**Fettuccine cutter attachment for a stand mixer**

**Who needs it, and why**
- Home cooks roll dough with the mixer's sheet roller, then cut it by knife, slowly and unevenly.
- They need a powered pasta cutter that slits each sheet into fettuccine.

**What it must do**
- Take sheets as the sheet roller delivers them: up to 140 mm wide and 1 to 2 mm thick, fed by hand from above.
- Cut separate ribbons 5.5 to 8 mm wide that drop free underneath.
- Clean with a dry brush, without tools. It is never washed.
- Keep lubricant off the dough. Surfaces that touch dough meet food-contact rules.

**Loads and duty**
- 30-minute sessions at up to 150 rpm.
- 3 N m rated torque at the mixer.
- In a jam, no more than 10 N m may reach the mixer, and the repair must be cheap.
- A 50 N hand on the free end leaves no bend or looseness.

**Size and mass**
- At most 235 x 100 x 62 mm, including what enters the mixer.
- At most 0.9 kg, since it hangs from one end.

**Mixer interface (fixed)**
- Spigot: 26 mm long, tapering from 23.5 to 21 mm.
- Flange: 35 mm across, 3.3 mm thick.
- Lug: 5 mm wide, standing 4 mm off the flange, 17.5 mm from the axis, level with it, on the left seen from the mixer.
- Thumb-screw dimple: 5.5 mm across, 9 mm from the flange, on the lug's side.
- Drive: 11 mm square, 14 mm across corners, ending 15 mm beyond the spigot.
- The mixer turns anticlockwise, seen from the attachment's free end.

**Volume and cost**
- 30,000 a year.
- Works cost under $30, excluding tooling.

The designer's answer:

**What the mixer and the dough ask**

The attachment hangs from its spigot. A 50 N hand at the middle of the free cap acts 165 mm from the flange's seat, so the spigot root sees 50 x 0.165 = 8.2 N m, plus a little from the weight. The drive has to deliver 3 N m without carrying any of that bending. The dough asks for long, clean shear lines, and for something that takes the ribbons off the cutters again.

**Two rollers that work as scissors**

Two counter-rotating rollers carry square-edged lands, each running in a groove of the other roller. Eleven lands on each, at a 6.3 mm ribbon pitch, give 22 ribbons over 138.6 mm.

Stacked discs are one way to make them. That takes 22 discs and spacers per roller, and an error of 0.02 mm in each could add up to 0.44 mm against a side clearance of 0.1 mm. I turn each roller from one bar of 303 stainless instead, with grooves and journals in one set-up.

Lands of 17.8 mm at 17 mm centres overlap by 0.8 mm. A 10.5 mm core leaves 17 - 8.9 - 5.25 = 2.85 mm under the opposite land, so a 2 mm sheet isn't crushed. Rollers of 23 mm with equally deep grooves would add about 0.15 kg each and take the product past 0.9 kg.

The centres also suit the gears: 17 teeth of module 1 have a 17 mm pitch circle, and 17 is about the fewest standard teeth that avoid undercutting. Each roller is held endwise at its free-end bush only, with 0.05 mm of float, so the length of the frame doesn't affect the flanks.

**Covers that hold the box together**

Two side plates carry the rollers, and something must hold the plates 141 mm apart. Two 8 mm steel spacer bars would add 0.11 kg and still leave the covers to be fastened. So the covers are the spacers. Two M4 rods squeeze caps, plates and covers together.

At 1 N m each rod pulls about 1 / (0.2 x 0.004) = 1250 N. The hand's moment at the drive-side joint is 50 x 0.147 = 7.4 N m. The rods' 2500 N acts 19 mm above the covers' lower edges and resists tipping with about 47 N m.

The covers are 0.46 mm 430 stainless, curved to a 21.3 mm radius and hemmed along both long edges. Their upper lips form a 16 mm funnel and end 0.9 mm above the lands. Their lower edges slope and stop 52 mm apart, so crumbs fall out and a brush gets in.

**Torque through a pin, weight through the cap**

A drive roller could run straight into the mixer's socket, but then it would need a third bearing in line and nothing would give way in a jam. A separate shaft of hardened 420 stainless runs in a bush in the spigot. Its slotted cup plugs over a 2 mm brass pin in the drive roller.

At 3 N m the pin sees about 3000 / 8.1 / 3.14 = 118 MPa in shear. I expect it to part at 7 to 8 N m. The shaft's smallest diameter, at its 7 mm clip groove, sees 16 x 3000 / (π x 7³) = 45 MPa at rated torque.

Half the torque crosses the gears: 1500 / 8.5 = 176 N at the teeth. They sit at the drive end, so this force goes into the plate and cap nearest the mixer and doesn't twist the frame.

Teeth and dough push the drive roller the same way, so its bush beside the gears carries the most: 182 N from the teeth and 88 N from the dough, or about 280 N with the teeth's separating force. The bushes' flanges lie outside the plates to leave the sheet its width, so each 8 mm bore bears on 3 mm of length between its chamfers, at 280 / (8 x 3) = 11.7 MPa. At 150 rpm the journal slides at only 0.06 m/s, which suits greased bronze. An 8 x 16 mm ball bearing would leave a 1 mm web between the two seats.

**Getting ribbons out of the grooves**

An acetal comb lies under each roller with a chisel-tipped tooth in every groove. The teeth are moulded 0.5 mm too far in, so they spring against the groove floors with 2.5 to 3 N each when new, by estimate.

That is about 30 N along the comb. The acetal sleeve alone would bow about 1 mm and lose the middle teeth. A 6.35 mm square steel tube through it bows 0.09 mm. The plates' square holes are turned by the bar's play, so that play takes nothing from the preload.

**Making 30,000 a year under $30**

- **Drive cap:** one A380 die casting includes the flange, spigot and lug, which saves a turned hub and its joint. It needs 2° of draft, a cored bore, and reaming, tapping and dimpling afterwards. The free cap is die cast too.
- **Side plates:** blanked, flanged, then pierced, with both bush seats reamed in one jig. One plate serves both ends.
- **Covers:** notched by one die and roll formed from polished coil, which asks for one section along the whole length.
- **Combs:** injection moulded. Windows on alternate sides form the tunnel without a slide.
- **Gears:** turned, broached, hobbed and hardened; one pattern serves both rollers.
- **Shaft and rods:** cold headed. The shaft is then turned, slotted and hardened.
- **Bushes and bars:** bushes turned from bronze bar, comb bars sawn from tube.
- **Bought:** a brass pin to ISO 2338 sizes and four DIN 6799 clips.

**Order of assembly**

1. Press the bushes into the plates from outside and put food-grade grease in their bores. Lay the rollers in mesh in a nest, push the free-end plate over them and clip both.
2. Enter the covers' tabs, then add the drive-side plate.
3. Fit the gears, the shear pin and the idler's clip, and grease them with the same grease.
4. Lay in each comb from below and push its bar through from the end.
5. Put the same grease in the shaft's bush, bush and clip the shaft, press it into the spigot, and offer this head to the frame, slot over pin.
6. Add the free cap and tighten the rods to 1 N m.

**Check against the brief**

Four changes called for below are not yet in the model that follows: finger guards, journal seals, side play or face limits that keep the flanks apart, and comb limits and preload that keep the teeth on their floors. It can't be released without them.

- **Sheet width, 140 mm:** there is room for it, with 0.5 mm free on each side. The plates are 141 mm apart and the bushes end flush with their inner faces. Their 2.4 mm flanges on those faces would be 136.2 mm apart, 3.8 mm too few for a full-width sheet. To be tested.
- **Sheet thickness, 1 to 2 mm:** there is room for 2 mm, with 2.85 mm in the groove. Clean separation at 1 mm is to be tested.
- **Ribbon width:** met for a 140 mm sheet, with ribbons of 6.3 mm and up to 7.5 mm at the edges, where 5.5 to 8 mm is allowed. Missed at the edges of narrower sheets, which can leave strips under 5.5 mm. No fixed pitch suits every sheet, so I ask the buyer whether these strips are acceptable.
- **Ribbons dropping free, brush cleaning:** to be tested with the guards fitted.
- **Lubricant and food contact:** missed as drawn. The journals have no seals, and the bushes' bronze ends face the dough space. Gears and journals get food-grade grease, but each journal still needs a food-grade seal that covers the bronze and leaves the sheet its 140 mm. The steels and acetal that touch dough still need food-contact certificates. The seals' room and drag have to be worked out, and the result tested, also for gear grease creeping in along the comb bars.
- **30 minutes at 150 rpm, 3 N m:** to be tested. The pin's fatigue at 118 MPa, the gear teeth's strength and the bushes' wear have to be worked out first.
- **Jam under 10 N m:** to be tested; 7 to 8 N m expected. The repair is one pin, reached by undoing two rods.
- **50 N on the free end:** to be tested. The spigot root works at about 8 MPa.
- **Size:** met as drawn, at 212 x 90 x 55 mm; the guards must stay within 235 x 100 x 62 mm.
- **Mass:** about 0.77 kg by estimate, without the guards; to be weighed with them.
- **Mixer fit:** made to the given sizes; to be gauged on a mixer. Its anticlockwise turn draws the sheet down between the rollers.
- **Cost:** not costed; pieces and assembly, with guards and seals, must be priced against the $30. The cast-in hub, shared plates, gears and bushes, and covers that double as spacers serve it.

Some weak spots remain. With both rollers at opposite ends of their float, side clearance is 0.05 mm on one flank and 0.15 mm on the other, and tolerances can bring flanks into light contact. The side play must grow, or the 0.02 mm limits on the faces shrink, until the worst stack keeps them apart. Each extra 0.1 mm of play at a comb bar moves the tooth tips about 0.3 mm, so a few combs may stand off their floors. Creep in the acetal lowers the preload too. Limits for bars and holes, and a preload that outlasts both effects, have to be worked out before release. A fingertip can still reach the nip through the 16 mm slot, and the underside is open. Fixed guards above and below must keep fingers off the nip and the moving lands, with openings for sheet, ribbons and brush still to be worked out.

design.py (build123d, millimetres) builds the pieces and their assembly, and ends with product, the parts list, where each made piece names the folder of its shop programs. Its other words: bodies: what moves as one, the first standing still; joins: how the copies of a body hold; joints: a tree, each at 0 in the pose drawn; flexible: thin and springy; couples: gears, screws, belts and cables; order: each copy with the way it comes from, and how far; show: about six seconds of the product at work; stands: false if it is held, hung or bolted down; mounted: what a wall, door or bench holds; bends: pressed aside as the other moves; part_of: the larger machine; yearly: how many are made in a year; spec: the ratings, loads, sizes and flows of such a product; tolerances: datums, sizes and fits that matter, by piece.

FILE: design.py
"""Fettuccine cutter for the accessory hub of a stand mixer."""
from math import acos, cos, degrees, radians, sin, tan

from build123d import *


# Frame. End pieces lie in XY (X across, Y up) and point outward along Z.
WIDTH, HEIGHT, SPAN = 90, 55, 141
NOSE_X = (WIDTH - HEIGHT) / 2  # centre of each half-round nose
PLATE_RIM, PLATE_BEND = 4.9, 1.2
PLATE_T = 1.21
CHAMFER = 0.3

# Two tie rods, at 1 N m each, squeeze caps, plates and covers into one stiff box
ROD_X, ROD_L, ROD_THREAD, ROD_PITCH, THREAD_L, ROD_HOLE = 30, 160, 4, 0.7, 12, 4.5
ROD_BLANK = ROD_THREAD - 0.65 * ROD_PITCH  # the shank is the wire on which the thread is rolled
ROD_HEAD_D, ROD_HEAD_H, ROD_CROWN, ROD_KEY, ROD_KEY_DEPTH = 7, 2.4, 1.5, 2.5, 1.5

# Die-cast caps
CAP_R, CAP_CORNER, FREE_CAP_TOP, DRIVE_CAP_TOP, DRAFT = 26.05, 3, 12.6, 14.2, 2
FREE_WALL, DRIVE_WALL, CAP_FILLET = 1.6, 2, 1
CAP_EDGE = 1  # a chamfer clears the plate's bend, so that edge, bosses and ribs all seat on its flat
RIB_T, RIB_ANGLES = 1.4, (-90, 0, 125)  # the ribs back the covers' ends, and wall the tab slots off from the gears
FREE_BOSS, WELL_D, WELL_DEPTH = 10, 7.6, 2.6  # wells for the rods' heads
DRIVE_BOSS, TAP_DRILL, TAP_DEPTH, DRILL_DEPTH = 8, 3.3, 9, 10.2

# Covers; radii are outside ones, and their length sets the span
COVER_R, COVER_FLAT, LIP_R, LIP_ANGLE, LIP_L = 21.3, 0.8, 6.5, 50, 5.4
COVER_T, HEM_L = 0.46, 2  # both long edges are hemmed
HEM_R = 2 * COVER_T
COVER_FROM = -60  # the lower edge ends on the slope: crumbs fall out and a brush gets in
TAB_W, TAB_L, TAB_R, TAB_ANGLES = 6, 2.8, 1.5, (-30, 25, 70)
TAB_PLAY, TAB_GAP, TAB_SLOT_W, TAB_SLOT_R = 0.2, 0.05, 1.5, 0.5  # the slots reach inward, under the cover

# Rollers; Z runs from the middle toward the drive end
RIBBON, LANDS = 6.3, 11
SIDE_PLAY, END_FLOAT = 0.1, 0.05
FACE_LIMIT = 0.02  # plus or minus, on the faces of rollers and bushes that set these two plays
LAND_W = RIBBON - SIDE_PLAY
BODY_END = LANDS * RIBBON
BODY_FACE = BODY_END - SIDE_PLAY / 2
ROLLER_D, CENTRES, AXIS_UP = 17.8, 17, 3.5  # the square lands overlap by 0.8 and shear the dough between them
GROOVE_D = 10.5  # room for a sheet of 2 under the opposite land
PHASE = 37

# Bushes (bore, outside, length under the flange, flange diameter, flange thickness, interference)
ROLLER_BUSH = (8, 11, PLATE_T, 13.5, 2.4, 0.05)  # the flange lies on the plate's outer face, which leaves the sheet the whole span
SHAFT_BUSH = (11, 15, 7, 16.5, 1.2, 0.05)
RUN_PLAY, SLIP_PLAY, LOOSE_PLAY = 0.06, 0.1, 0.3
JOURNAL_D = ROLLER_BUSH[0] - RUN_PLAY
JOURNAL_END = SPAN / 2 + ROLLER_BUSH[2] + ROLLER_BUSH[4]
SHOULDER = SPAN / 2 - END_FLOAT / 2
ROLLER_CLIP, SHAFT_CLIP, CLIP_EDGE = (5, 11, 0.7), (7, 14, 0.9), 1.2  # E-clips DIN 6799 (groove, outside, thickness)
FREE_CLIP_AT = JOURNAL_END + END_FLOAT / 2 + ROLLER_CLIP[2]
FREE_END = FREE_CLIP_AT + CLIP_EDGE

# Gears and their seats; they lie at the drive end, so that their tooth forces don't twist the frame
MODULE, TEETH, PRESSURE_ANGLE, BACKLASH, GEAR_W = 1, 17, 20, 0.1, 5
GEAR_BORE, GEAR_FLATS = 8, 6
GEAR_AT = JOURNAL_END + LOOSE_PLAY
GEAR_END = GEAR_AT + GEAR_W
IDLER_END = GEAR_END + SLIP_PLAY + ROLLER_CLIP[2] + CLIP_EDGE

# Hub, cast with the drive cap; its spigot, lug and dimple and the shaft's square mate with the mixer's accessory hub, which has no published standard
FLANGE_D, FLANGE_T, SPIGOT_L, SPIGOT_ROOT, SPIGOT_TIP = 35, 3.3, 26, 23.5, 21
HUB_L = FLANGE_T + SPIGOT_L
LUG_AT, LUG_D, LUG_WEB, LUG_H, LUG_FILLET = 17.5, 5, 3.5, 4, 0.5
DIMPLE_AT, DIMPLE_D, DIMPLE_TIP, DIMPLE_DEPTH = 9, 5.5, 2, 2.2
DIMPLE_R = (SPIGOT_ROOT - (SPIGOT_ROOT - SPIGOT_TIP) * DIMPLE_AT / SPIGOT_L) / 2
HUB_FILLET = 1
HUB_BORE, SEAT_DEPTH = 13.7, 11  # the cored bore at its narrow, outer end, and the reamed seat of the bush

# Drive shaft; Z = 0 on the face of the drive cap
SQUARE_AF, SQUARE_D, SQUARE_L, NECK_L, SQUARE_NOSE = 11, 14, 14, 1, 3.5
HEAD_AT = HUB_L + NECK_L
HEAD_END = HEAD_AT + SQUARE_L
SHAFT_PLAY = 0.15  # the shaft lies in one bush and on the drive roller's end, and tilts to follow both
SHAFT_D = SHAFT_BUSH[0] - SHAFT_PLAY
SHAFT_CLIP_AT = HUB_L - SHAFT_BUSH[4] - SHAFT_BUSH[2] - LOOSE_PLAY - SHAFT_CLIP[2]

# Coupling: the shaft's slotted cup plugs over a brass pin in the drive roller, which a jam shears at about 7 N m
CUP_D, CUP_DEPTH, CUP_GAP, SLOT_W, SLOT_DEPTH, LEAD_IN = 8.1, 5, 0.4, 2.2, 4, 0.4
PIN_D, PIN_L, PIN_AT = 2, 12, GEAR_END + 1.9
PIN_HOLE = PIN_D - 0.01  # reamed under size: only its grip keeps the m6 pin in
CUP_END = SPAN / 2 + DRIVE_CAP_TOP - GEAR_END - CUP_GAP
STUB_END = GEAR_END + CUP_DEPTH

# Combs, measured from the axis of their roller; each is threaded on a square steel bar
COMB_T, COMB_TILT, COMB_BEVEL, COMB_DRAFT, COMB_FILLET, TIP_RAMP, TOOTH_W = 1.2, 12, 25, 0.5, 0.5, 0.6, 5.4
TOOTH_TIP, TOOTH_ROOT, BAR_DOWN, COMB_L = 2, 9, 18.5, SPAN - 0.4
SHUT_OFF, TUNNEL_FILLET, RUN_OUT = 3, 0.4, 1.3  # the lean of the windows' ends
BAR_W, BAR_WALL, BAR_MITRE, BAR_PLAY, BAR_FLOAT = 6.35, 0.5, 45, 0.2, 1
FREE_ROOM, DRIVE_ROOM = FREE_CAP_TOP - FREE_WALL, DRIVE_CAP_TOP - DRIVE_WALL
BAR_L = FREE_ROOM + SPAN + DRIVE_ROOM - BAR_FLOAT  # the caps shut the bars in
COMB_PRELOAD = 0.5  # the teeth are drawn unbent, so far into the groove floors that each presses with 2.5 to 3 N when new
BEVEL_AT = GROOVE_D / 2 - COMB_PRELOAD
COMB_TIP = BEVEL_AT / cos(radians(COMB_BEVEL)) - TOOTH_TIP * tan(radians(COMB_BEVEL))
COMB_FACE = COMB_TIP + TIP_RAMP
TUNNEL = BAR_W + BAR_PLAY
TUNNEL_X = COMB_T + TUNNEL / 2 - COMB_FACE
COMB_SEAT = Pos(CENTRES / 2, AXIS_UP) * Rot(Z=COMB_TILT)
COCK = Rot(Z=-degrees(BAR_PLAY / (BAR_W - 2 * BAR_WALL)))  # bar and hole are each turned by their play, so that it takes nothing from the preload
BAR_SEAT = COMB_SEAT * Pos(TUNNEL_X, -BAR_DOWN) * COCK
BAR_HOLE = BAR_SEAT * COCK

BORE_SPOTS = [(side * CENTRES / 2, AXIS_UP) for side in (-1, 1)]
ROD_SPOTS = [(side * ROD_X, 0) for side in (-1, 1)]
TAB_SPOTS = [Pos(NOSE_X, 0) * Rot(Z=a) * Pos(COVER_R + TAB_GAP - TAB_SLOT_W / 2, 0) for a in TAB_ANGLES]
HUB_SEAT = Pos(*BORE_SPOTS[0], DRIVE_CAP_TOP)
ON_BASE = (Align.CENTER, Align.CENTER, Align.MIN)


def land_centres(first):
    """Where the lands lie; first is 0 if the roller starts with a land at the free end, 1 if with a groove."""
    return [-BODY_END + (2 * k + first + 0.5) * RIBBON for k in range(LANDS)]


def plate_form(inset, trim=0):
    """The side plate as a solid dish: its outside at inset 0, its inside at one thickness."""
    with BuildPart() as form:
        with BuildSketch(Plane.XY.offset(inset)):
            SlotCenterToCenter(2 * NOSE_X, HEIGHT - 2 * inset)
        extrude(amount=PLATE_RIM + trim - inset)
        fillet(form.edges().group_by(Axis.Z)[0], PLATE_BEND + PLATE_T - inset)
    return form.part


def make_side_plate():
    with BuildPart() as plate:
        add(plate_form(0))
        add(plate_form(PLATE_T), mode=Mode.SUBTRACT)
        with BuildSketch():
            with Locations(BORE_SPOTS):
                Circle(ROLLER_BUSH[1] / 2)
            with Locations(ROD_SPOTS):
                Circle(ROD_HOLE / 2)
            with Locations(TAB_SPOTS):
                RectangleRounded(TAB_SLOT_W, TAB_W + 2 * TAB_PLAY, TAB_SLOT_R)
            with Locations(BAR_HOLE):
                RectangleRounded(TUNNEL, TUNNEL, BAR_WALL)
            mirror(about=Plane.YZ)
        extrude(amount=PLATE_T, mode=Mode.SUBTRACT)
    return plate.part


def cap_room(top, wall, boss_d):
    """The hollow of a cap, which leaves a boss and its ribs in each nose."""
    with BuildSketch() as ribs:
        with Locations(ROD_SPOTS[1]):
            Circle(boss_d / 2)
            with Locations([Rot(Z=angle) for angle in RIB_ANGLES]):
                Rectangle(HEIGHT, RIB_T, align=(Align.MIN, Align.CENTER))
        mirror(about=Plane.YZ)
    with BuildPart() as room:
        with BuildSketch(Plane.XY.offset(PLATE_T)) as plan:
            SlotCenterToCenter(2 * NOSE_X, 2 * (CAP_R - wall))
            add(ribs.sketch, mode=Mode.SUBTRACT)
            fillet(plan.vertices().filter_by(lambda v: abs(abs(v.X) - NOSE_X) > 0.01), 1.5 * CAP_FILLET)
        extrude(amount=top - wall - PLATE_T, taper=DRAFT)
        fillet(room.edges().group_by(Axis.Z)[-1], CAP_FILLET)
    return room.part


def cap(top, wall, boss_d):
    with BuildPart() as shell:
        with BuildSketch(Plane.XY.offset(PLATE_T + CAP_EDGE)):
            SlotCenterToCenter(2 * NOSE_X, 2 * CAP_R)
        extrude(amount=top - PLATE_T - CAP_EDGE, taper=DRAFT)
        fillet(shell.edges().group_by(Axis.Z)[-1], CAP_CORNER)
        extrude(shell.faces().sort_by(Axis.Z)[0], amount=CAP_EDGE, taper=45)
        add(cap_room(top, wall, boss_d), mode=Mode.SUBTRACT)
    return shell.part


def cored_hole(diameter, length):
    """A hole that widens upward by the draft."""
    return Solid.make_cone(diameter / 2, diameter / 2 + length * tan(radians(DRAFT)), length)


def make_free_cap():
    with BuildPart() as shell:
        add(cap(FREE_CAP_TOP, FREE_WALL, FREE_BOSS))
        for diameter, floor in ((ROD_HOLE, PLATE_T), (WELL_D, FREE_CAP_TOP - WELL_DEPTH)):
            with Locations([(x, y, floor) for x, y in ROD_SPOTS]):
                add(cored_hole(diameter, FREE_CAP_TOP - floor), mode=Mode.SUBTRACT)
    return shell.part


def hub():
    """Flange, spigot and lug, standing on the cap's face."""
    with BuildPart() as boss:
        with BuildSketch(Plane.XZ):
            with BuildLine():
                Polyline((0, -DRIVE_WALL / 2), (FLANGE_D / 2 + HUB_FILLET, 0), (FLANGE_D / 2, 0), (FLANGE_D / 2 - FLANGE_T * tan(radians(DRAFT)), FLANGE_T),
                         (SPIGOT_ROOT / 2, FLANGE_T), (SPIGOT_TIP / 2, HUB_L), (0, HUB_L), close=True)
            make_face()
            _, foot, flange, _ = vertices().group_by(Axis.Y)
            fillet([foot.sort_by(Axis.X)[0], *flange], HUB_FILLET)
            chamfer(vertices().group_by(Axis.Y)[-1].sort_by(Axis.X)[-1], CHAMFER)
        revolve(axis=Axis.Z)
        with BuildSketch():  # locating lug and its web
            with Locations((-LUG_AT, 0)):
                Circle(LUG_D / 2)
                Rectangle(LUG_AT / 2, LUG_WEB, align=(Align.MIN, Align.CENTER))
        extrude(amount=FLANGE_T + LUG_H, taper=DRAFT)
    return boss.part


def hub_core():
    """The cored bore, from under the bush's flange into the cap."""
    return HUB_SEAT * Pos(Z=HUB_L - SHAFT_BUSH[4]) * Rot(X=180) * cored_hole(HUB_BORE, HUB_L - SHAFT_BUSH[4] + DRIVE_WALL)


def drive_cap_casting():
    with BuildPart() as shell:
        add(cap(DRIVE_CAP_TOP, DRIVE_WALL, DRIVE_BOSS))
        add(HUB_SEAT * hub())
        outside = shell.edges().filter_by_position(Axis.Z, DRIVE_CAP_TOP - CHAMFER, DRIVE_CAP_TOP + HUB_L)
        by_lug = outside.filter_by(lambda edge: abs(edge.center().Y - AXIS_UP) < LUG_D and edge.center().X < -CENTRES and not edge.is_closed)
        fillet(by_lug.filter_by(lambda edge: edge.is_interior), LUG_FILLET)
        add(hub_core(), mode=Mode.SUBTRACT)
        with Locations(HUB_SEAT * Pos(Z=HUB_L - SHAFT_BUSH[4])):  # recess for the bush's flange
            add(cored_hole(SHAFT_BUSH[3] + LOOSE_PLAY, SHAFT_BUSH[4]), mode=Mode.SUBTRACT)
    return shell.part


def make_drive_cap():
    with BuildPart() as shell:
        add(drive_cap_casting())
        with Locations(HUB_SEAT * Pos(Z=HUB_L)):
            Hole(SHAFT_BUSH[1] / 2, SEAT_DEPTH)
        with Locations([(x, y, PLATE_T) for x, y in ROD_SPOTS]):
            Cylinder(ROD_THREAD / 2, TAP_DEPTH, align=ON_BASE, mode=Mode.SUBTRACT)
            Cylinder(TAP_DRILL / 2, DRILL_DEPTH, align=ON_BASE, mode=Mode.SUBTRACT)
        with Locations(HUB_SEAT * Pos(-DIMPLE_R, 0, FLANGE_T + DIMPLE_AT) * Rot(Y=-90)):  # seat of the mixer's thumb screw
            CounterSinkHole(DIMPLE_TIP / 2, DIMPLE_D / 2, DIMPLE_DEPTH, counter_sink_angle=90)
    return shell.part


def make_cover():
    with BuildPart() as notched:  # the length between the plates, and tabs with rounded corners that lead them in
        with BuildSketch(*[Plane(spot * Rot(Y=90)) for spot in TAB_SPOTS]):
            RectangleRounded(SPAN + 2 * TAB_L, TAB_W, TAB_R)
        extrude(amount=TAB_SLOT_W, both=True)
        Box(WIDTH, HEIGHT, SPAN)
    with BuildPart() as cover:
        with BuildSketch():
            with BuildLine():
                back = CenterArc((NOSE_X, 0), COVER_R, COVER_FROM, 90 - COVER_FROM)
                top = PolarLine(back @ 1, COVER_FLAT, 180)
                bend = JernArc(top @ 1, top % 1, LIP_R, LIP_ANGLE)
                lip = PolarLine(bend @ 1, LIP_L, direction=bend % 1)
                foot = PolarLine(back @ 0, COVER_FLAT, direction=-(back % 0))
                for edge, turn in ((lip, 180), (foot, -180)):
                    hem = JernArc(edge @ 1, edge % 1, HEM_R, turn)
                    PolarLine(hem @ 1, HEM_L, direction=hem % 1)
                offset(amount=COVER_T, side=Side.LEFT)
            make_face()
        extrude(amount=SPAN / 2 + TAB_L, both=True)
        add(notched.part, mode=Mode.INTERSECT)
    return cover.part


def clip_groove(wall, groove_d, outside, thickness):
    """The groove of a clip that bears on its lower wall."""
    with BuildPart() as groove:
        with BuildSketch(Plane.XY.offset(wall)):
            Circle(outside / 2)
            Circle(groove_d / 2, mode=Mode.SUBTRACT)
        extrude(amount=thickness + SLIP_PLAY)
    return groove.part


def roller(first, end):
    """Core, square-edged lands, journals, and two flats that run from the gear's place to the drive-side end."""
    with BuildPart() as body:
        with Locations((0, 0, -SHOULDER)):
            Cylinder(GROOVE_D / 2, SHOULDER + BODY_FACE, align=ON_BASE)
        with Locations([(0, 0, z) for z in land_centres(first)]):
            Cylinder(ROLLER_D / 2, LAND_W)
        with Locations((0, 0, -FREE_END)):
            Cylinder(JOURNAL_D / 2, FREE_END + end, align=ON_BASE)
        rims = body.edges().filter_by(GeomType.CIRCLE).group_by(Axis.Z)
        chamfer(rims[0] + rims[-1], CHAMFER)
        with BuildSketch(Plane.XY.offset(GEAR_AT)):
            Circle(ROLLER_D / 2)
            Rectangle(ROLLER_D, GEAR_FLATS - SLIP_PLAY, mode=Mode.SUBTRACT)
        extrude(amount=end - GEAR_AT, mode=Mode.SUBTRACT)
        add(clip_groove(-FREE_CLIP_AT, *ROLLER_CLIP), mode=Mode.SUBTRACT)
    return body.part


def make_idler_roller():
    with BuildPart() as body:
        add(roller(0, IDLER_END))
        add(clip_groove(GEAR_END, *ROLLER_CLIP), mode=Mode.SUBTRACT)
    return body.part


def make_drive_roller():
    with BuildPart() as body:
        add(roller(1, STUB_END))
        with Locations(Pos(Z=PIN_AT) * Rot(Y=90)):
            Hole(PIN_HOLE / 2)
    return body.part


def make_gear():
    pitch_r = MODULE * TEETH / 2
    base_r, root_r, tip_r = pitch_r * cos(radians(PRESSURE_ANGLE)), pitch_r - 1.25 * MODULE, pitch_r + MODULE

    def involute(r):
        return degrees(tan(acos(base_r / r)) - acos(base_r / r))

    half_tooth = 90 / TEETH - degrees(BACKLASH / 2 / pitch_r) + involute(pitch_r)
    radii = [base_r + (tip_r - base_r) * k / 5 for k in range(6)]
    points = [Vector(r, 0).rotate(Axis.Z, half_tooth - involute(r)) for r in radii]
    with BuildSketch() as tooth:
        with BuildLine():
            flank = Spline(points)
            Line((0, 0), flank @ 0)
            CenterArc((0, 0), tip_r, 0, half_tooth - involute(tip_r))
            mirror(about=Plane.XZ)
        make_face()
    with BuildPart() as gear:
        with BuildSketch() as outline:
            Circle(root_r)
            with PolarLocations(0, TEETH):
                add(tooth.sketch)
            fillet(outline.vertices().filter_by(lambda v: abs(Vector(v).length - root_r) < 0.01), 0.3 * MODULE)
        extrude(amount=GEAR_W)
        with BuildSketch():
            Circle(GEAR_BORE / 2)
            Rectangle(GEAR_BORE, GEAR_FLATS, mode=Mode.INTERSECT)
        extrude(amount=GEAR_W, mode=Mode.SUBTRACT)
    return gear.part


def comb_windows(side):
    """The windows that open the tunnel behind each tooth (side 1), or in front between the teeth (side -1).
    The outer window of each side runs out through the comb's end, so that the tunnel is open at both ends."""
    depth, centres = TUNNEL + COMB_T, land_centres(side > 0)
    floor = Plane((TUNNEL_X - side * TUNNEL / 2, -BAR_DOWN, 0), x_dir=(0, 0, 1), z_dir=(side, 0, 0))
    with BuildPart() as windows:
        with BuildSketch(floor):  # a channel over the whole length
            Rectangle(2 * SPAN, TUNNEL)
        extrude(amount=depth, taper=-COMB_DRAFT)
        fillet(windows.edges().filter_by(Axis.Z).sort_by(Axis(floor.origin, floor.z_dir))[:2], TUNNEL_FILLET)
        with BuildSketch(Plane(floor.origin, floor.x_dir, (0, side, 0))):  # of which every other ribbon's width is kept
            with Locations([(z, depth) for z in (*centres, side * (BODY_END - RIBBON / 2 + RUN_OUT))]):
                Trapezoid(RIBBON + (depth + COMB_T) * tan(radians(SHUT_OFF)), depth, 90 - SHUT_OFF, rotation=180, align=(Align.CENTER, Align.MIN))
        extrude(amount=TUNNEL, both=True, mode=Mode.INTERSECT)
    return windows.part


def make_comb():
    sleeve = TUNNEL + 2 * COMB_T
    with BuildPart() as comb:
        with BuildSketch():  # blade, and sleeve round the bar
            with Locations((-COMB_FACE, -BAR_DOWN)):
                Rectangle(COMB_T, BAR_DOWN - TOOTH_TIP, align=(Align.MIN, Align.MIN))
                Trapezoid(sleeve, sleeve, 90 - COMB_DRAFT, rotation=-90, align=(Align.CENTER, Align.MIN))
            fillet(vertices().sort_by_distance((COMB_T - COMB_FACE, sleeve / 2 - BAR_DOWN))[0], COMB_FILLET)
            Rectangle(2 * BEVEL_AT, GROOVE_D, rotation=COMB_BEVEL, mode=Mode.SUBTRACT)  # the chisel tip lies on the groove floor
            with Locations((-COMB_FACE, -TOOTH_TIP)):  # and its ramp lifts the ribbon
                RegularPolygon(TIP_RAMP, 4, mode=Mode.SUBTRACT)
        extrude(amount=COMB_L / 2, both=True)
        with BuildSketch(Plane.YZ.offset(-COMB_FACE)):  # teeth
            with Locations((-TOOTH_ROOT, 0)):
                Rectangle(BAR_DOWN, COMB_L, align=(Align.MAX, Align.CENTER))
                with Locations([(0, z) for z in land_centres(1)]):
                    Rectangle(TOOTH_ROOT, TOOTH_W, align=(Align.MIN, Align.CENTER))
            fillet(vertices().group_by(Axis.X)[1].sort_by(Axis.Y)[1:-1], COMB_FILLET)
        extrude(amount=sleeve, taper=COMB_DRAFT, mode=Mode.INTERSECT)
        add([comb_windows(1), comb_windows(-1)], mode=Mode.SUBTRACT)
    return comb.part


def make_comb_bar():
    with BuildPart() as bar:
        with BuildSketch():
            RectangleRounded(BAR_W, BAR_W, BAR_WALL)
            Rectangle(BAR_W - 2 * BAR_WALL, BAR_W - 2 * BAR_WALL, mode=Mode.SUBTRACT)
        extrude(amount=BAR_L / 2)
        split(bisect_by=Plane(Pos(-BAR_W / 2, 0, BAR_L / 2) * Rot(Y=BAR_MITRE)), keep=Keep.BOTTOM)  # the slope meets the sleeve's back, and draws the teeth onto their roller
        mirror(about=Plane.XY)
    return bar.part

def make_drive_shaft():
    with BuildPart() as shaft:
        with BuildSketch(Plane.XZ):
            with BuildLine():
                Polyline((0, -CUP_END), (SHAFT_D / 2, -CUP_END), (SHAFT_D / 2, HEAD_AT),
                         (SQUARE_D / 2, HEAD_AT + NECK_L), (SQUARE_D / 2, HEAD_END), (0, HEAD_END), close=True)
            make_face()
            fillet(vertices().group_by(Axis.Y)[-1].sort_by(Axis.X)[-1], SQUARE_NOSE)
            chamfer(vertices().group_by(Axis.Y)[0].sort_by(Axis.X)[-1], CHAMFER)
        revolve(axis=Axis.Z)
        with BuildSketch(Plane.XY.offset(HEAD_AT)):  # square drive
            Rectangle(2 * SQUARE_D, 2 * SQUARE_D)
            Rectangle(SQUARE_AF, SQUARE_AF, mode=Mode.SUBTRACT)
        extrude(amount=SQUARE_L, mode=Mode.SUBTRACT)
        add(clip_groove(SHAFT_CLIP_AT, *SHAFT_CLIP), mode=Mode.SUBTRACT)
        with Locations(Pos(Z=-CUP_END) * Rot(X=180)):  # slotted cup
            CounterSinkHole(CUP_D / 2, CUP_D / 2 + LEAD_IN, CUP_DEPTH, counter_sink_angle=90)
            Box(SQUARE_D, SLOT_W, 2 * SLOT_DEPTH, mode=Mode.SUBTRACT)
    return shaft.part


def bush(bore, outside, length, flange_d, flange_t, grip):
    with BuildPart() as sleeve:
        Cylinder((outside + grip) / 2, length, align=ON_BASE)
        with BuildSketch():
            Circle(flange_d / 2)
        extrude(amount=-flange_t)
        with Locations(Pos(Z=-flange_t) * Rot(X=180)):  # the bore's chamfers clear the radius at a shoulder, at either end
            CounterSinkHole(bore / 2, bore / 2 + CHAMFER, counter_sink_angle=90)
        chamfer(sleeve.edges().group_by(Axis.Z)[-1], CHAMFER)
    return sleeve.part

def make_roller_bush():
    return bush(*ROLLER_BUSH)


def make_shaft_bush():
    return bush(*SHAFT_BUSH)


def make_tie_rod():
    with BuildPart() as rod:
        Cylinder(ROD_HEAD_D / 2, ROD_HEAD_H, align=ON_BASE)
        fillet(rod.edges().group_by(Axis.Z)[-1], ROD_CROWN)
        with Locations((0, 0, -ROD_L)):
            Cylinder(ROD_BLANK / 2, ROD_L, align=ON_BASE)
            Cylinder(ROD_THREAD / 2, THREAD_L, align=ON_BASE)
        with BuildSketch(Plane.XY.offset(ROD_HEAD_H)):
            RegularPolygon(ROD_KEY / 2, 6, major_radius=False)
        extrude(amount=-ROD_KEY_DEPTH, mode=Mode.SUBTRACT)
    return rod.part


def make_shear_pin():
    with BuildPart() as pin:
        Cylinder(PIN_D / 2, PIN_L, align=ON_BASE)
        chamfer(pin.edges().filter_by(GeomType.CIRCLE), PIN_D / 10)
    return pin.part


def e_clip(groove_d, outside, thickness):
    with BuildPart() as clip:
        with BuildSketch():
            Circle(outside / 2)
            Circle(groove_d / 2, mode=Mode.SUBTRACT)
            Rectangle(outside, 0.82 * groove_d, align=(Align.MIN, Align.CENTER), mode=Mode.SUBTRACT)
        extrude(amount=thickness)
    return clip.part


def make_clip():
    return e_clip(*ROLLER_CLIP)


def make_shaft_clip():
    return e_clip(*SHAFT_CLIP)


if __name__ == "__main__":
    plate, cover, rod, roller_bush = make_side_plate(), make_cover(), make_tie_rod(), make_roller_bush()
    comb, bar, gear, clip = make_comb(), make_comb_bar(), make_gear(), make_clip()

    flip = Rot(Y=180)
    middle = Location(Plane((0, 0, HEIGHT / 2), x_dir=(0, 1, 0), z_dir=(1, 0, 0)))
    drive_end, free_end = middle * Pos(Z=SPAN / 2), middle * flip * Pos(Z=SPAN / 2)
    shaft = drive_end * HUB_SEAT * Rot(Z=-PHASE)
    drive, idler = middle * Pos(*BORE_SPOTS[0]) * Rot(Z=-PHASE), middle * Pos(*BORE_SPOTS[1]) * Rot(Z=PHASE)

    assembly = Compound(children=[
        drive_end * plate,  # Side plate-1
        free_end * plate,  # Side plate-2
        *[end * Pos(*spot, PLATE_T) * flip * roller_bush for end in (drive_end, free_end) for spot in BORE_SPOTS],  # Roller bush
        drive * make_drive_roller(),  # Drive roller-1
        idler * make_idler_roller(),  # Idler roller-1
        *[axle * Pos(Z=GEAR_AT) * gear for axle in (drive, idler)],  # Gear
        *[axle * Pos(Z=z) * clip for axle, z in ((drive, -FREE_CLIP_AT), (idler, -FREE_CLIP_AT), (idler, GEAR_END + SLIP_PLAY))],  # Clip
        drive * Pos(-PIN_L / 2, 0, PIN_AT) * Rot(Y=90) * make_shear_pin(),  # Shear pin-1
        *[side * COMB_SEAT * comb for side in (middle * flip, middle)],  # Comb
        *[Pos(X=(DRIVE_ROOM - FREE_ROOM) / 2) * side * BAR_SEAT * bar for side in (middle * flip, middle)],  # Comb bar
        *[side * cover for side in (middle * flip, middle)],  # Cover
        free_end * make_free_cap(),  # Free cap-1
        drive_end * make_drive_cap(),  # Drive cap-1
        *[free_end * Pos(*spot, FREE_CAP_TOP - WELL_DEPTH) * rod for spot in ROD_SPOTS],  # Tie rod
        drive_end * HUB_SEAT * Pos(Z=HUB_L - SHAFT_BUSH[4]) * flip * make_shaft_bush(),  # Shaft bush-1
        shaft * make_drive_shaft(),  # Drive shaft-1
        shaft * Pos(Z=SHAFT_CLIP_AT) * make_shaft_clip(),  # Shaft clip-1
    ])

AXIS_Z = HEIGHT / 2 + AXIS_UP
LEFT, RIGHT = [-1, 0, 0], [1, 0, 0]


def copies(name, *numbers):
    return [f"{name}-{n}" for n in numbers]


def rod_thread(male, start, end, x=0):
    return {"male": male, "d": ROD_THREAD, "pitch": ROD_PITCH, "from": [x, 0, start], "to": [x, 0, end]}


def cross_way(turn):
    """The side from which a clip or the pin is pushed in."""
    return [0, -cos(radians(turn)), -sin(radians(turn))]


def ring(inside, outside, z):
    """A point on the face between two diameters."""
    return [(inside + outside) / 4, 0, z]


def held(*faces):
    return [{"at": at, "place": FACE_LIMIT} for at in faces]


def roller_limits(first):
    """The clip's seat and every flank are held to the thrust shoulder."""
    flanks = [ring(GROOVE_D, ROLLER_D, z + side * LAND_W / 2) for z in land_centres(first) for side in (-1, 1)]
    return {"datums": [ring(JOURNAL_D, GROOVE_D, -SHOULDER), [JOURNAL_D / 2, 0, -SPAN / 2 - PLATE_T]],
            "features": held(ring(ROLLER_CLIP[0], JOURNAL_D, -FREE_CLIP_AT), *flanks)}


product = {
    "name": "Fettuccine cutter attachment",
    "yearly": 30000,
    "part_of": "stand mixer",
    "stands": False,
    "mounted": ["Drive cap-1"],
    "pieces": {
        "Side plate": {"folder": "side_plate", "material": "stainless steel 430", "finish": "stainless steel"},
        "Free cap": {"folder": "free_cap", "material": "aluminium A380", "finish": "polished aluminium"},
        "Drive cap": {"folder": "drive_cap", "material": "aluminium A380", "finish": "polished aluminium",
                      "threads": [rod_thread(False, PLATE_T, PLATE_T + TAP_DEPTH, x) for x, _ in ROD_SPOTS]},
        "Cover": {"folder": "cover", "material": "stainless steel 430", "finish": "polished stainless steel"},
        "Drive roller": {"folder": "drive_roller", "material": "stainless steel 303", "finish": "stainless steel"},
        "Idler roller": {"folder": "idler_roller", "material": "stainless steel 303", "finish": "stainless steel"},
        "Gear": {"folder": "gear", "material": "stainless steel 420", "finish": "stainless steel"},
        "Comb": {"folder": "comb", "material": "acetal (POM)", "finish": "black plastic", "flexible": True},
        "Comb bar": {"folder": "comb_bar", "material": "stainless steel 304", "finish": "stainless steel"},
        "Roller bush": {"folder": "roller_bush", "material": "phosphor bronze", "finish": "bronze"},
        "Shaft bush": {"folder": "shaft_bush", "material": "phosphor bronze", "finish": "bronze"},
        "Drive shaft": {"folder": "drive_shaft", "material": "stainless steel 420", "finish": "steel"},
        "Tie rod": {"folder": "tie_rod", "material": "stainless steel 304", "finish": "stainless steel", "threads": [rod_thread(True, -ROD_L, THREAD_L - ROD_L)]},
        "Shear pin": {"bought": f"ISO2338 {PIN_D}x{PIN_L}", "material": "brass C260", "finish": "brass"},
        "Clip": {"bought": "DIN6799 5", "material": "stainless spring steel 301", "finish": "stainless steel"},
        "Shaft clip": {"bought": "DIN6799 7", "material": "stainless spring steel 301", "finish": "stainless steel"},
    },
    "bodies": {
        "frame": ["Side plate-1"],
        "shaft": ["Drive shaft-1", "Shaft clip-1"],
        "roller": ["Drive roller-1", "Shear pin-1", "Gear-1", "Clip-1"],
        "idler": ["Idler roller-1", "Gear-2", "Clip-2", "Clip-3"],
    },
    "joins": [
        *[[name, "Side plate-1", "press"] for name in copies("Roller bush", 1, 2)],
        *[[name, "Side plate-2", "press"] for name in copies("Roller bush", 3, 4)],
        ["Shaft bush-1", "Drive cap-1", "press"], ["Shear pin-1", "Drive roller-1", "press"],
        ["Clip-1", "Drive roller-1", "snap"], ["Clip-2", "Idler roller-1", "snap"], ["Clip-3", "Idler roller-1", "snap"],
        ["Shaft clip-1", "Drive shaft-1", "snap"],
    ],
    # The mixer turns the shaft anticlockwise as seen from the free end, which draws the sheet down
    "joints": [
        {"name": "drive", "type": "hinge", "on": "frame", "moves": "shaft", "at": [SPAN / 2 + DRIVE_CAP_TOP + HUB_L / 2, -CENTRES / 2, AXIS_Z], "axis": LEFT},
        {"name": "roller", "type": "hinge", "on": "frame", "moves": "roller", "at": [0, -CENTRES / 2, AXIS_Z], "axis": LEFT},
        {"name": "idler", "type": "hinge", "on": "frame", "moves": "idler", "at": [0, CENTRES / 2, AXIS_Z], "axis": LEFT},
    ],
    "couples": [
        {"follows": "roller", "drive": "drive", "ratio": 1, "between": ["Shear pin-1", "Drive shaft-1"]},
        {"follows": "idler", "drive": "roller", "ratio": -1, "between": ["Gear-2", "Gear-1"]},
    ],
    "bends": [["Comb-1", "Drive roller-1"], ["Comb-2", "Idler roller-1"]],
    "order": [
        {"put": ["Drive roller-1"]},  # the rollers are laid in mesh in a nest, and stay there until they are clipped in their plate
        {"put": ["Idler roller-1"], "from": [0, 1, 0], "travel": 20},
        {"group": "free plate", "steps": [
            {"put": ["Side plate-2"]},
            {"put": copies("Roller bush", 3, 4), "from": LEFT, "travel": 10}]},
        {"put": ["@free plate"], "from": LEFT, "travel": 20},
        {"put": ["Clip-1"], "from": cross_way(-PHASE), "travel": 12},
        {"put": ["Clip-2"], "from": cross_way(PHASE), "travel": 12},
        {"put": copies("Cover", 1, 2), "from": RIGHT, "travel": 160},
        {"group": "drive plate", "steps": [
            {"put": ["Side plate-1"]},
            {"put": copies("Roller bush", 1, 2), "from": RIGHT, "travel": 10}]},
        {"put": ["@drive plate"], "from": RIGHT, "travel": 20},
        {"put": ["Gear-1"], "from": RIGHT, "travel": 15},
        {"put": ["Gear-2"], "from": RIGHT, "travel": 15},
        {"put": ["Shear pin-1"], "from": cross_way(-PHASE), "travel": 14},
        {"put": ["Clip-3"], "from": cross_way(PHASE), "travel": 12},
        {"put": ["Comb-1"], "from": [0, 0, -1], "travel": 30},
        {"put": ["Comb bar-1"], "from": RIGHT, "travel": 170},
        {"put": ["Comb-2"], "from": [0, 0, -1], "travel": 30},
        {"put": ["Comb bar-2"], "from": RIGHT, "travel": 170},
        {"group": "spindle", "steps": [
            {"put": ["Drive shaft-1"]},
            {"put": ["Shaft bush-1"], "from": LEFT, "travel": 40},
            {"put": ["Shaft clip-1"], "from": cross_way(-PHASE), "travel": 14}]},
        {"group": "drive head", "steps": [
            {"put": ["Drive cap-1"]},
            {"put": ["@spindle"], "from": RIGHT, "travel": 40}]},
        {"put": ["@drive head"], "from": RIGHT, "travel": 20},
        {"put": ["Free cap-1"], "from": LEFT, "travel": 20},
        {"put": copies("Tie rod", 1, 2), "from": LEFT, "travel": 170},
    ],
    "tolerances": {
        "Drive roller": roller_limits(1),
        "Idler roller": roller_limits(0),
        "Roller bush": {"features": held(ring(ROLLER_BUSH[1], ROLLER_BUSH[3], 0), ring(*ROLLER_BUSH[:3]))},  # flange and length
        "Shaft bush": {"features": [{"at": [(SHAFT_BUSH[1] + SHAFT_BUSH[5]) / 2, 0, SHAFT_BUSH[2] / 2], "size": "h7"}]},  # its grip keeps the shaft in the hub
    },
    "show": [{"move": {"drive": 1800}, "seconds": 6, "steady": True}],
    "spec": {
        "size": [210, WIDTH, HEIGHT],
        "grams": 740,
        "loads": [
            {"joint": "drive", "newton_metres": 3},  # rated torque, shared by the two rollers
            {"on": "Free cap-1", "newtons": 50, "way": [0, 0, -1], "at": [-SPAN / 2 - FREE_CAP_TOP / 2, 0, HEIGHT / 2 + CAP_R]},  # a hand on the free end, about what tips the mixer
        ],
    },
}
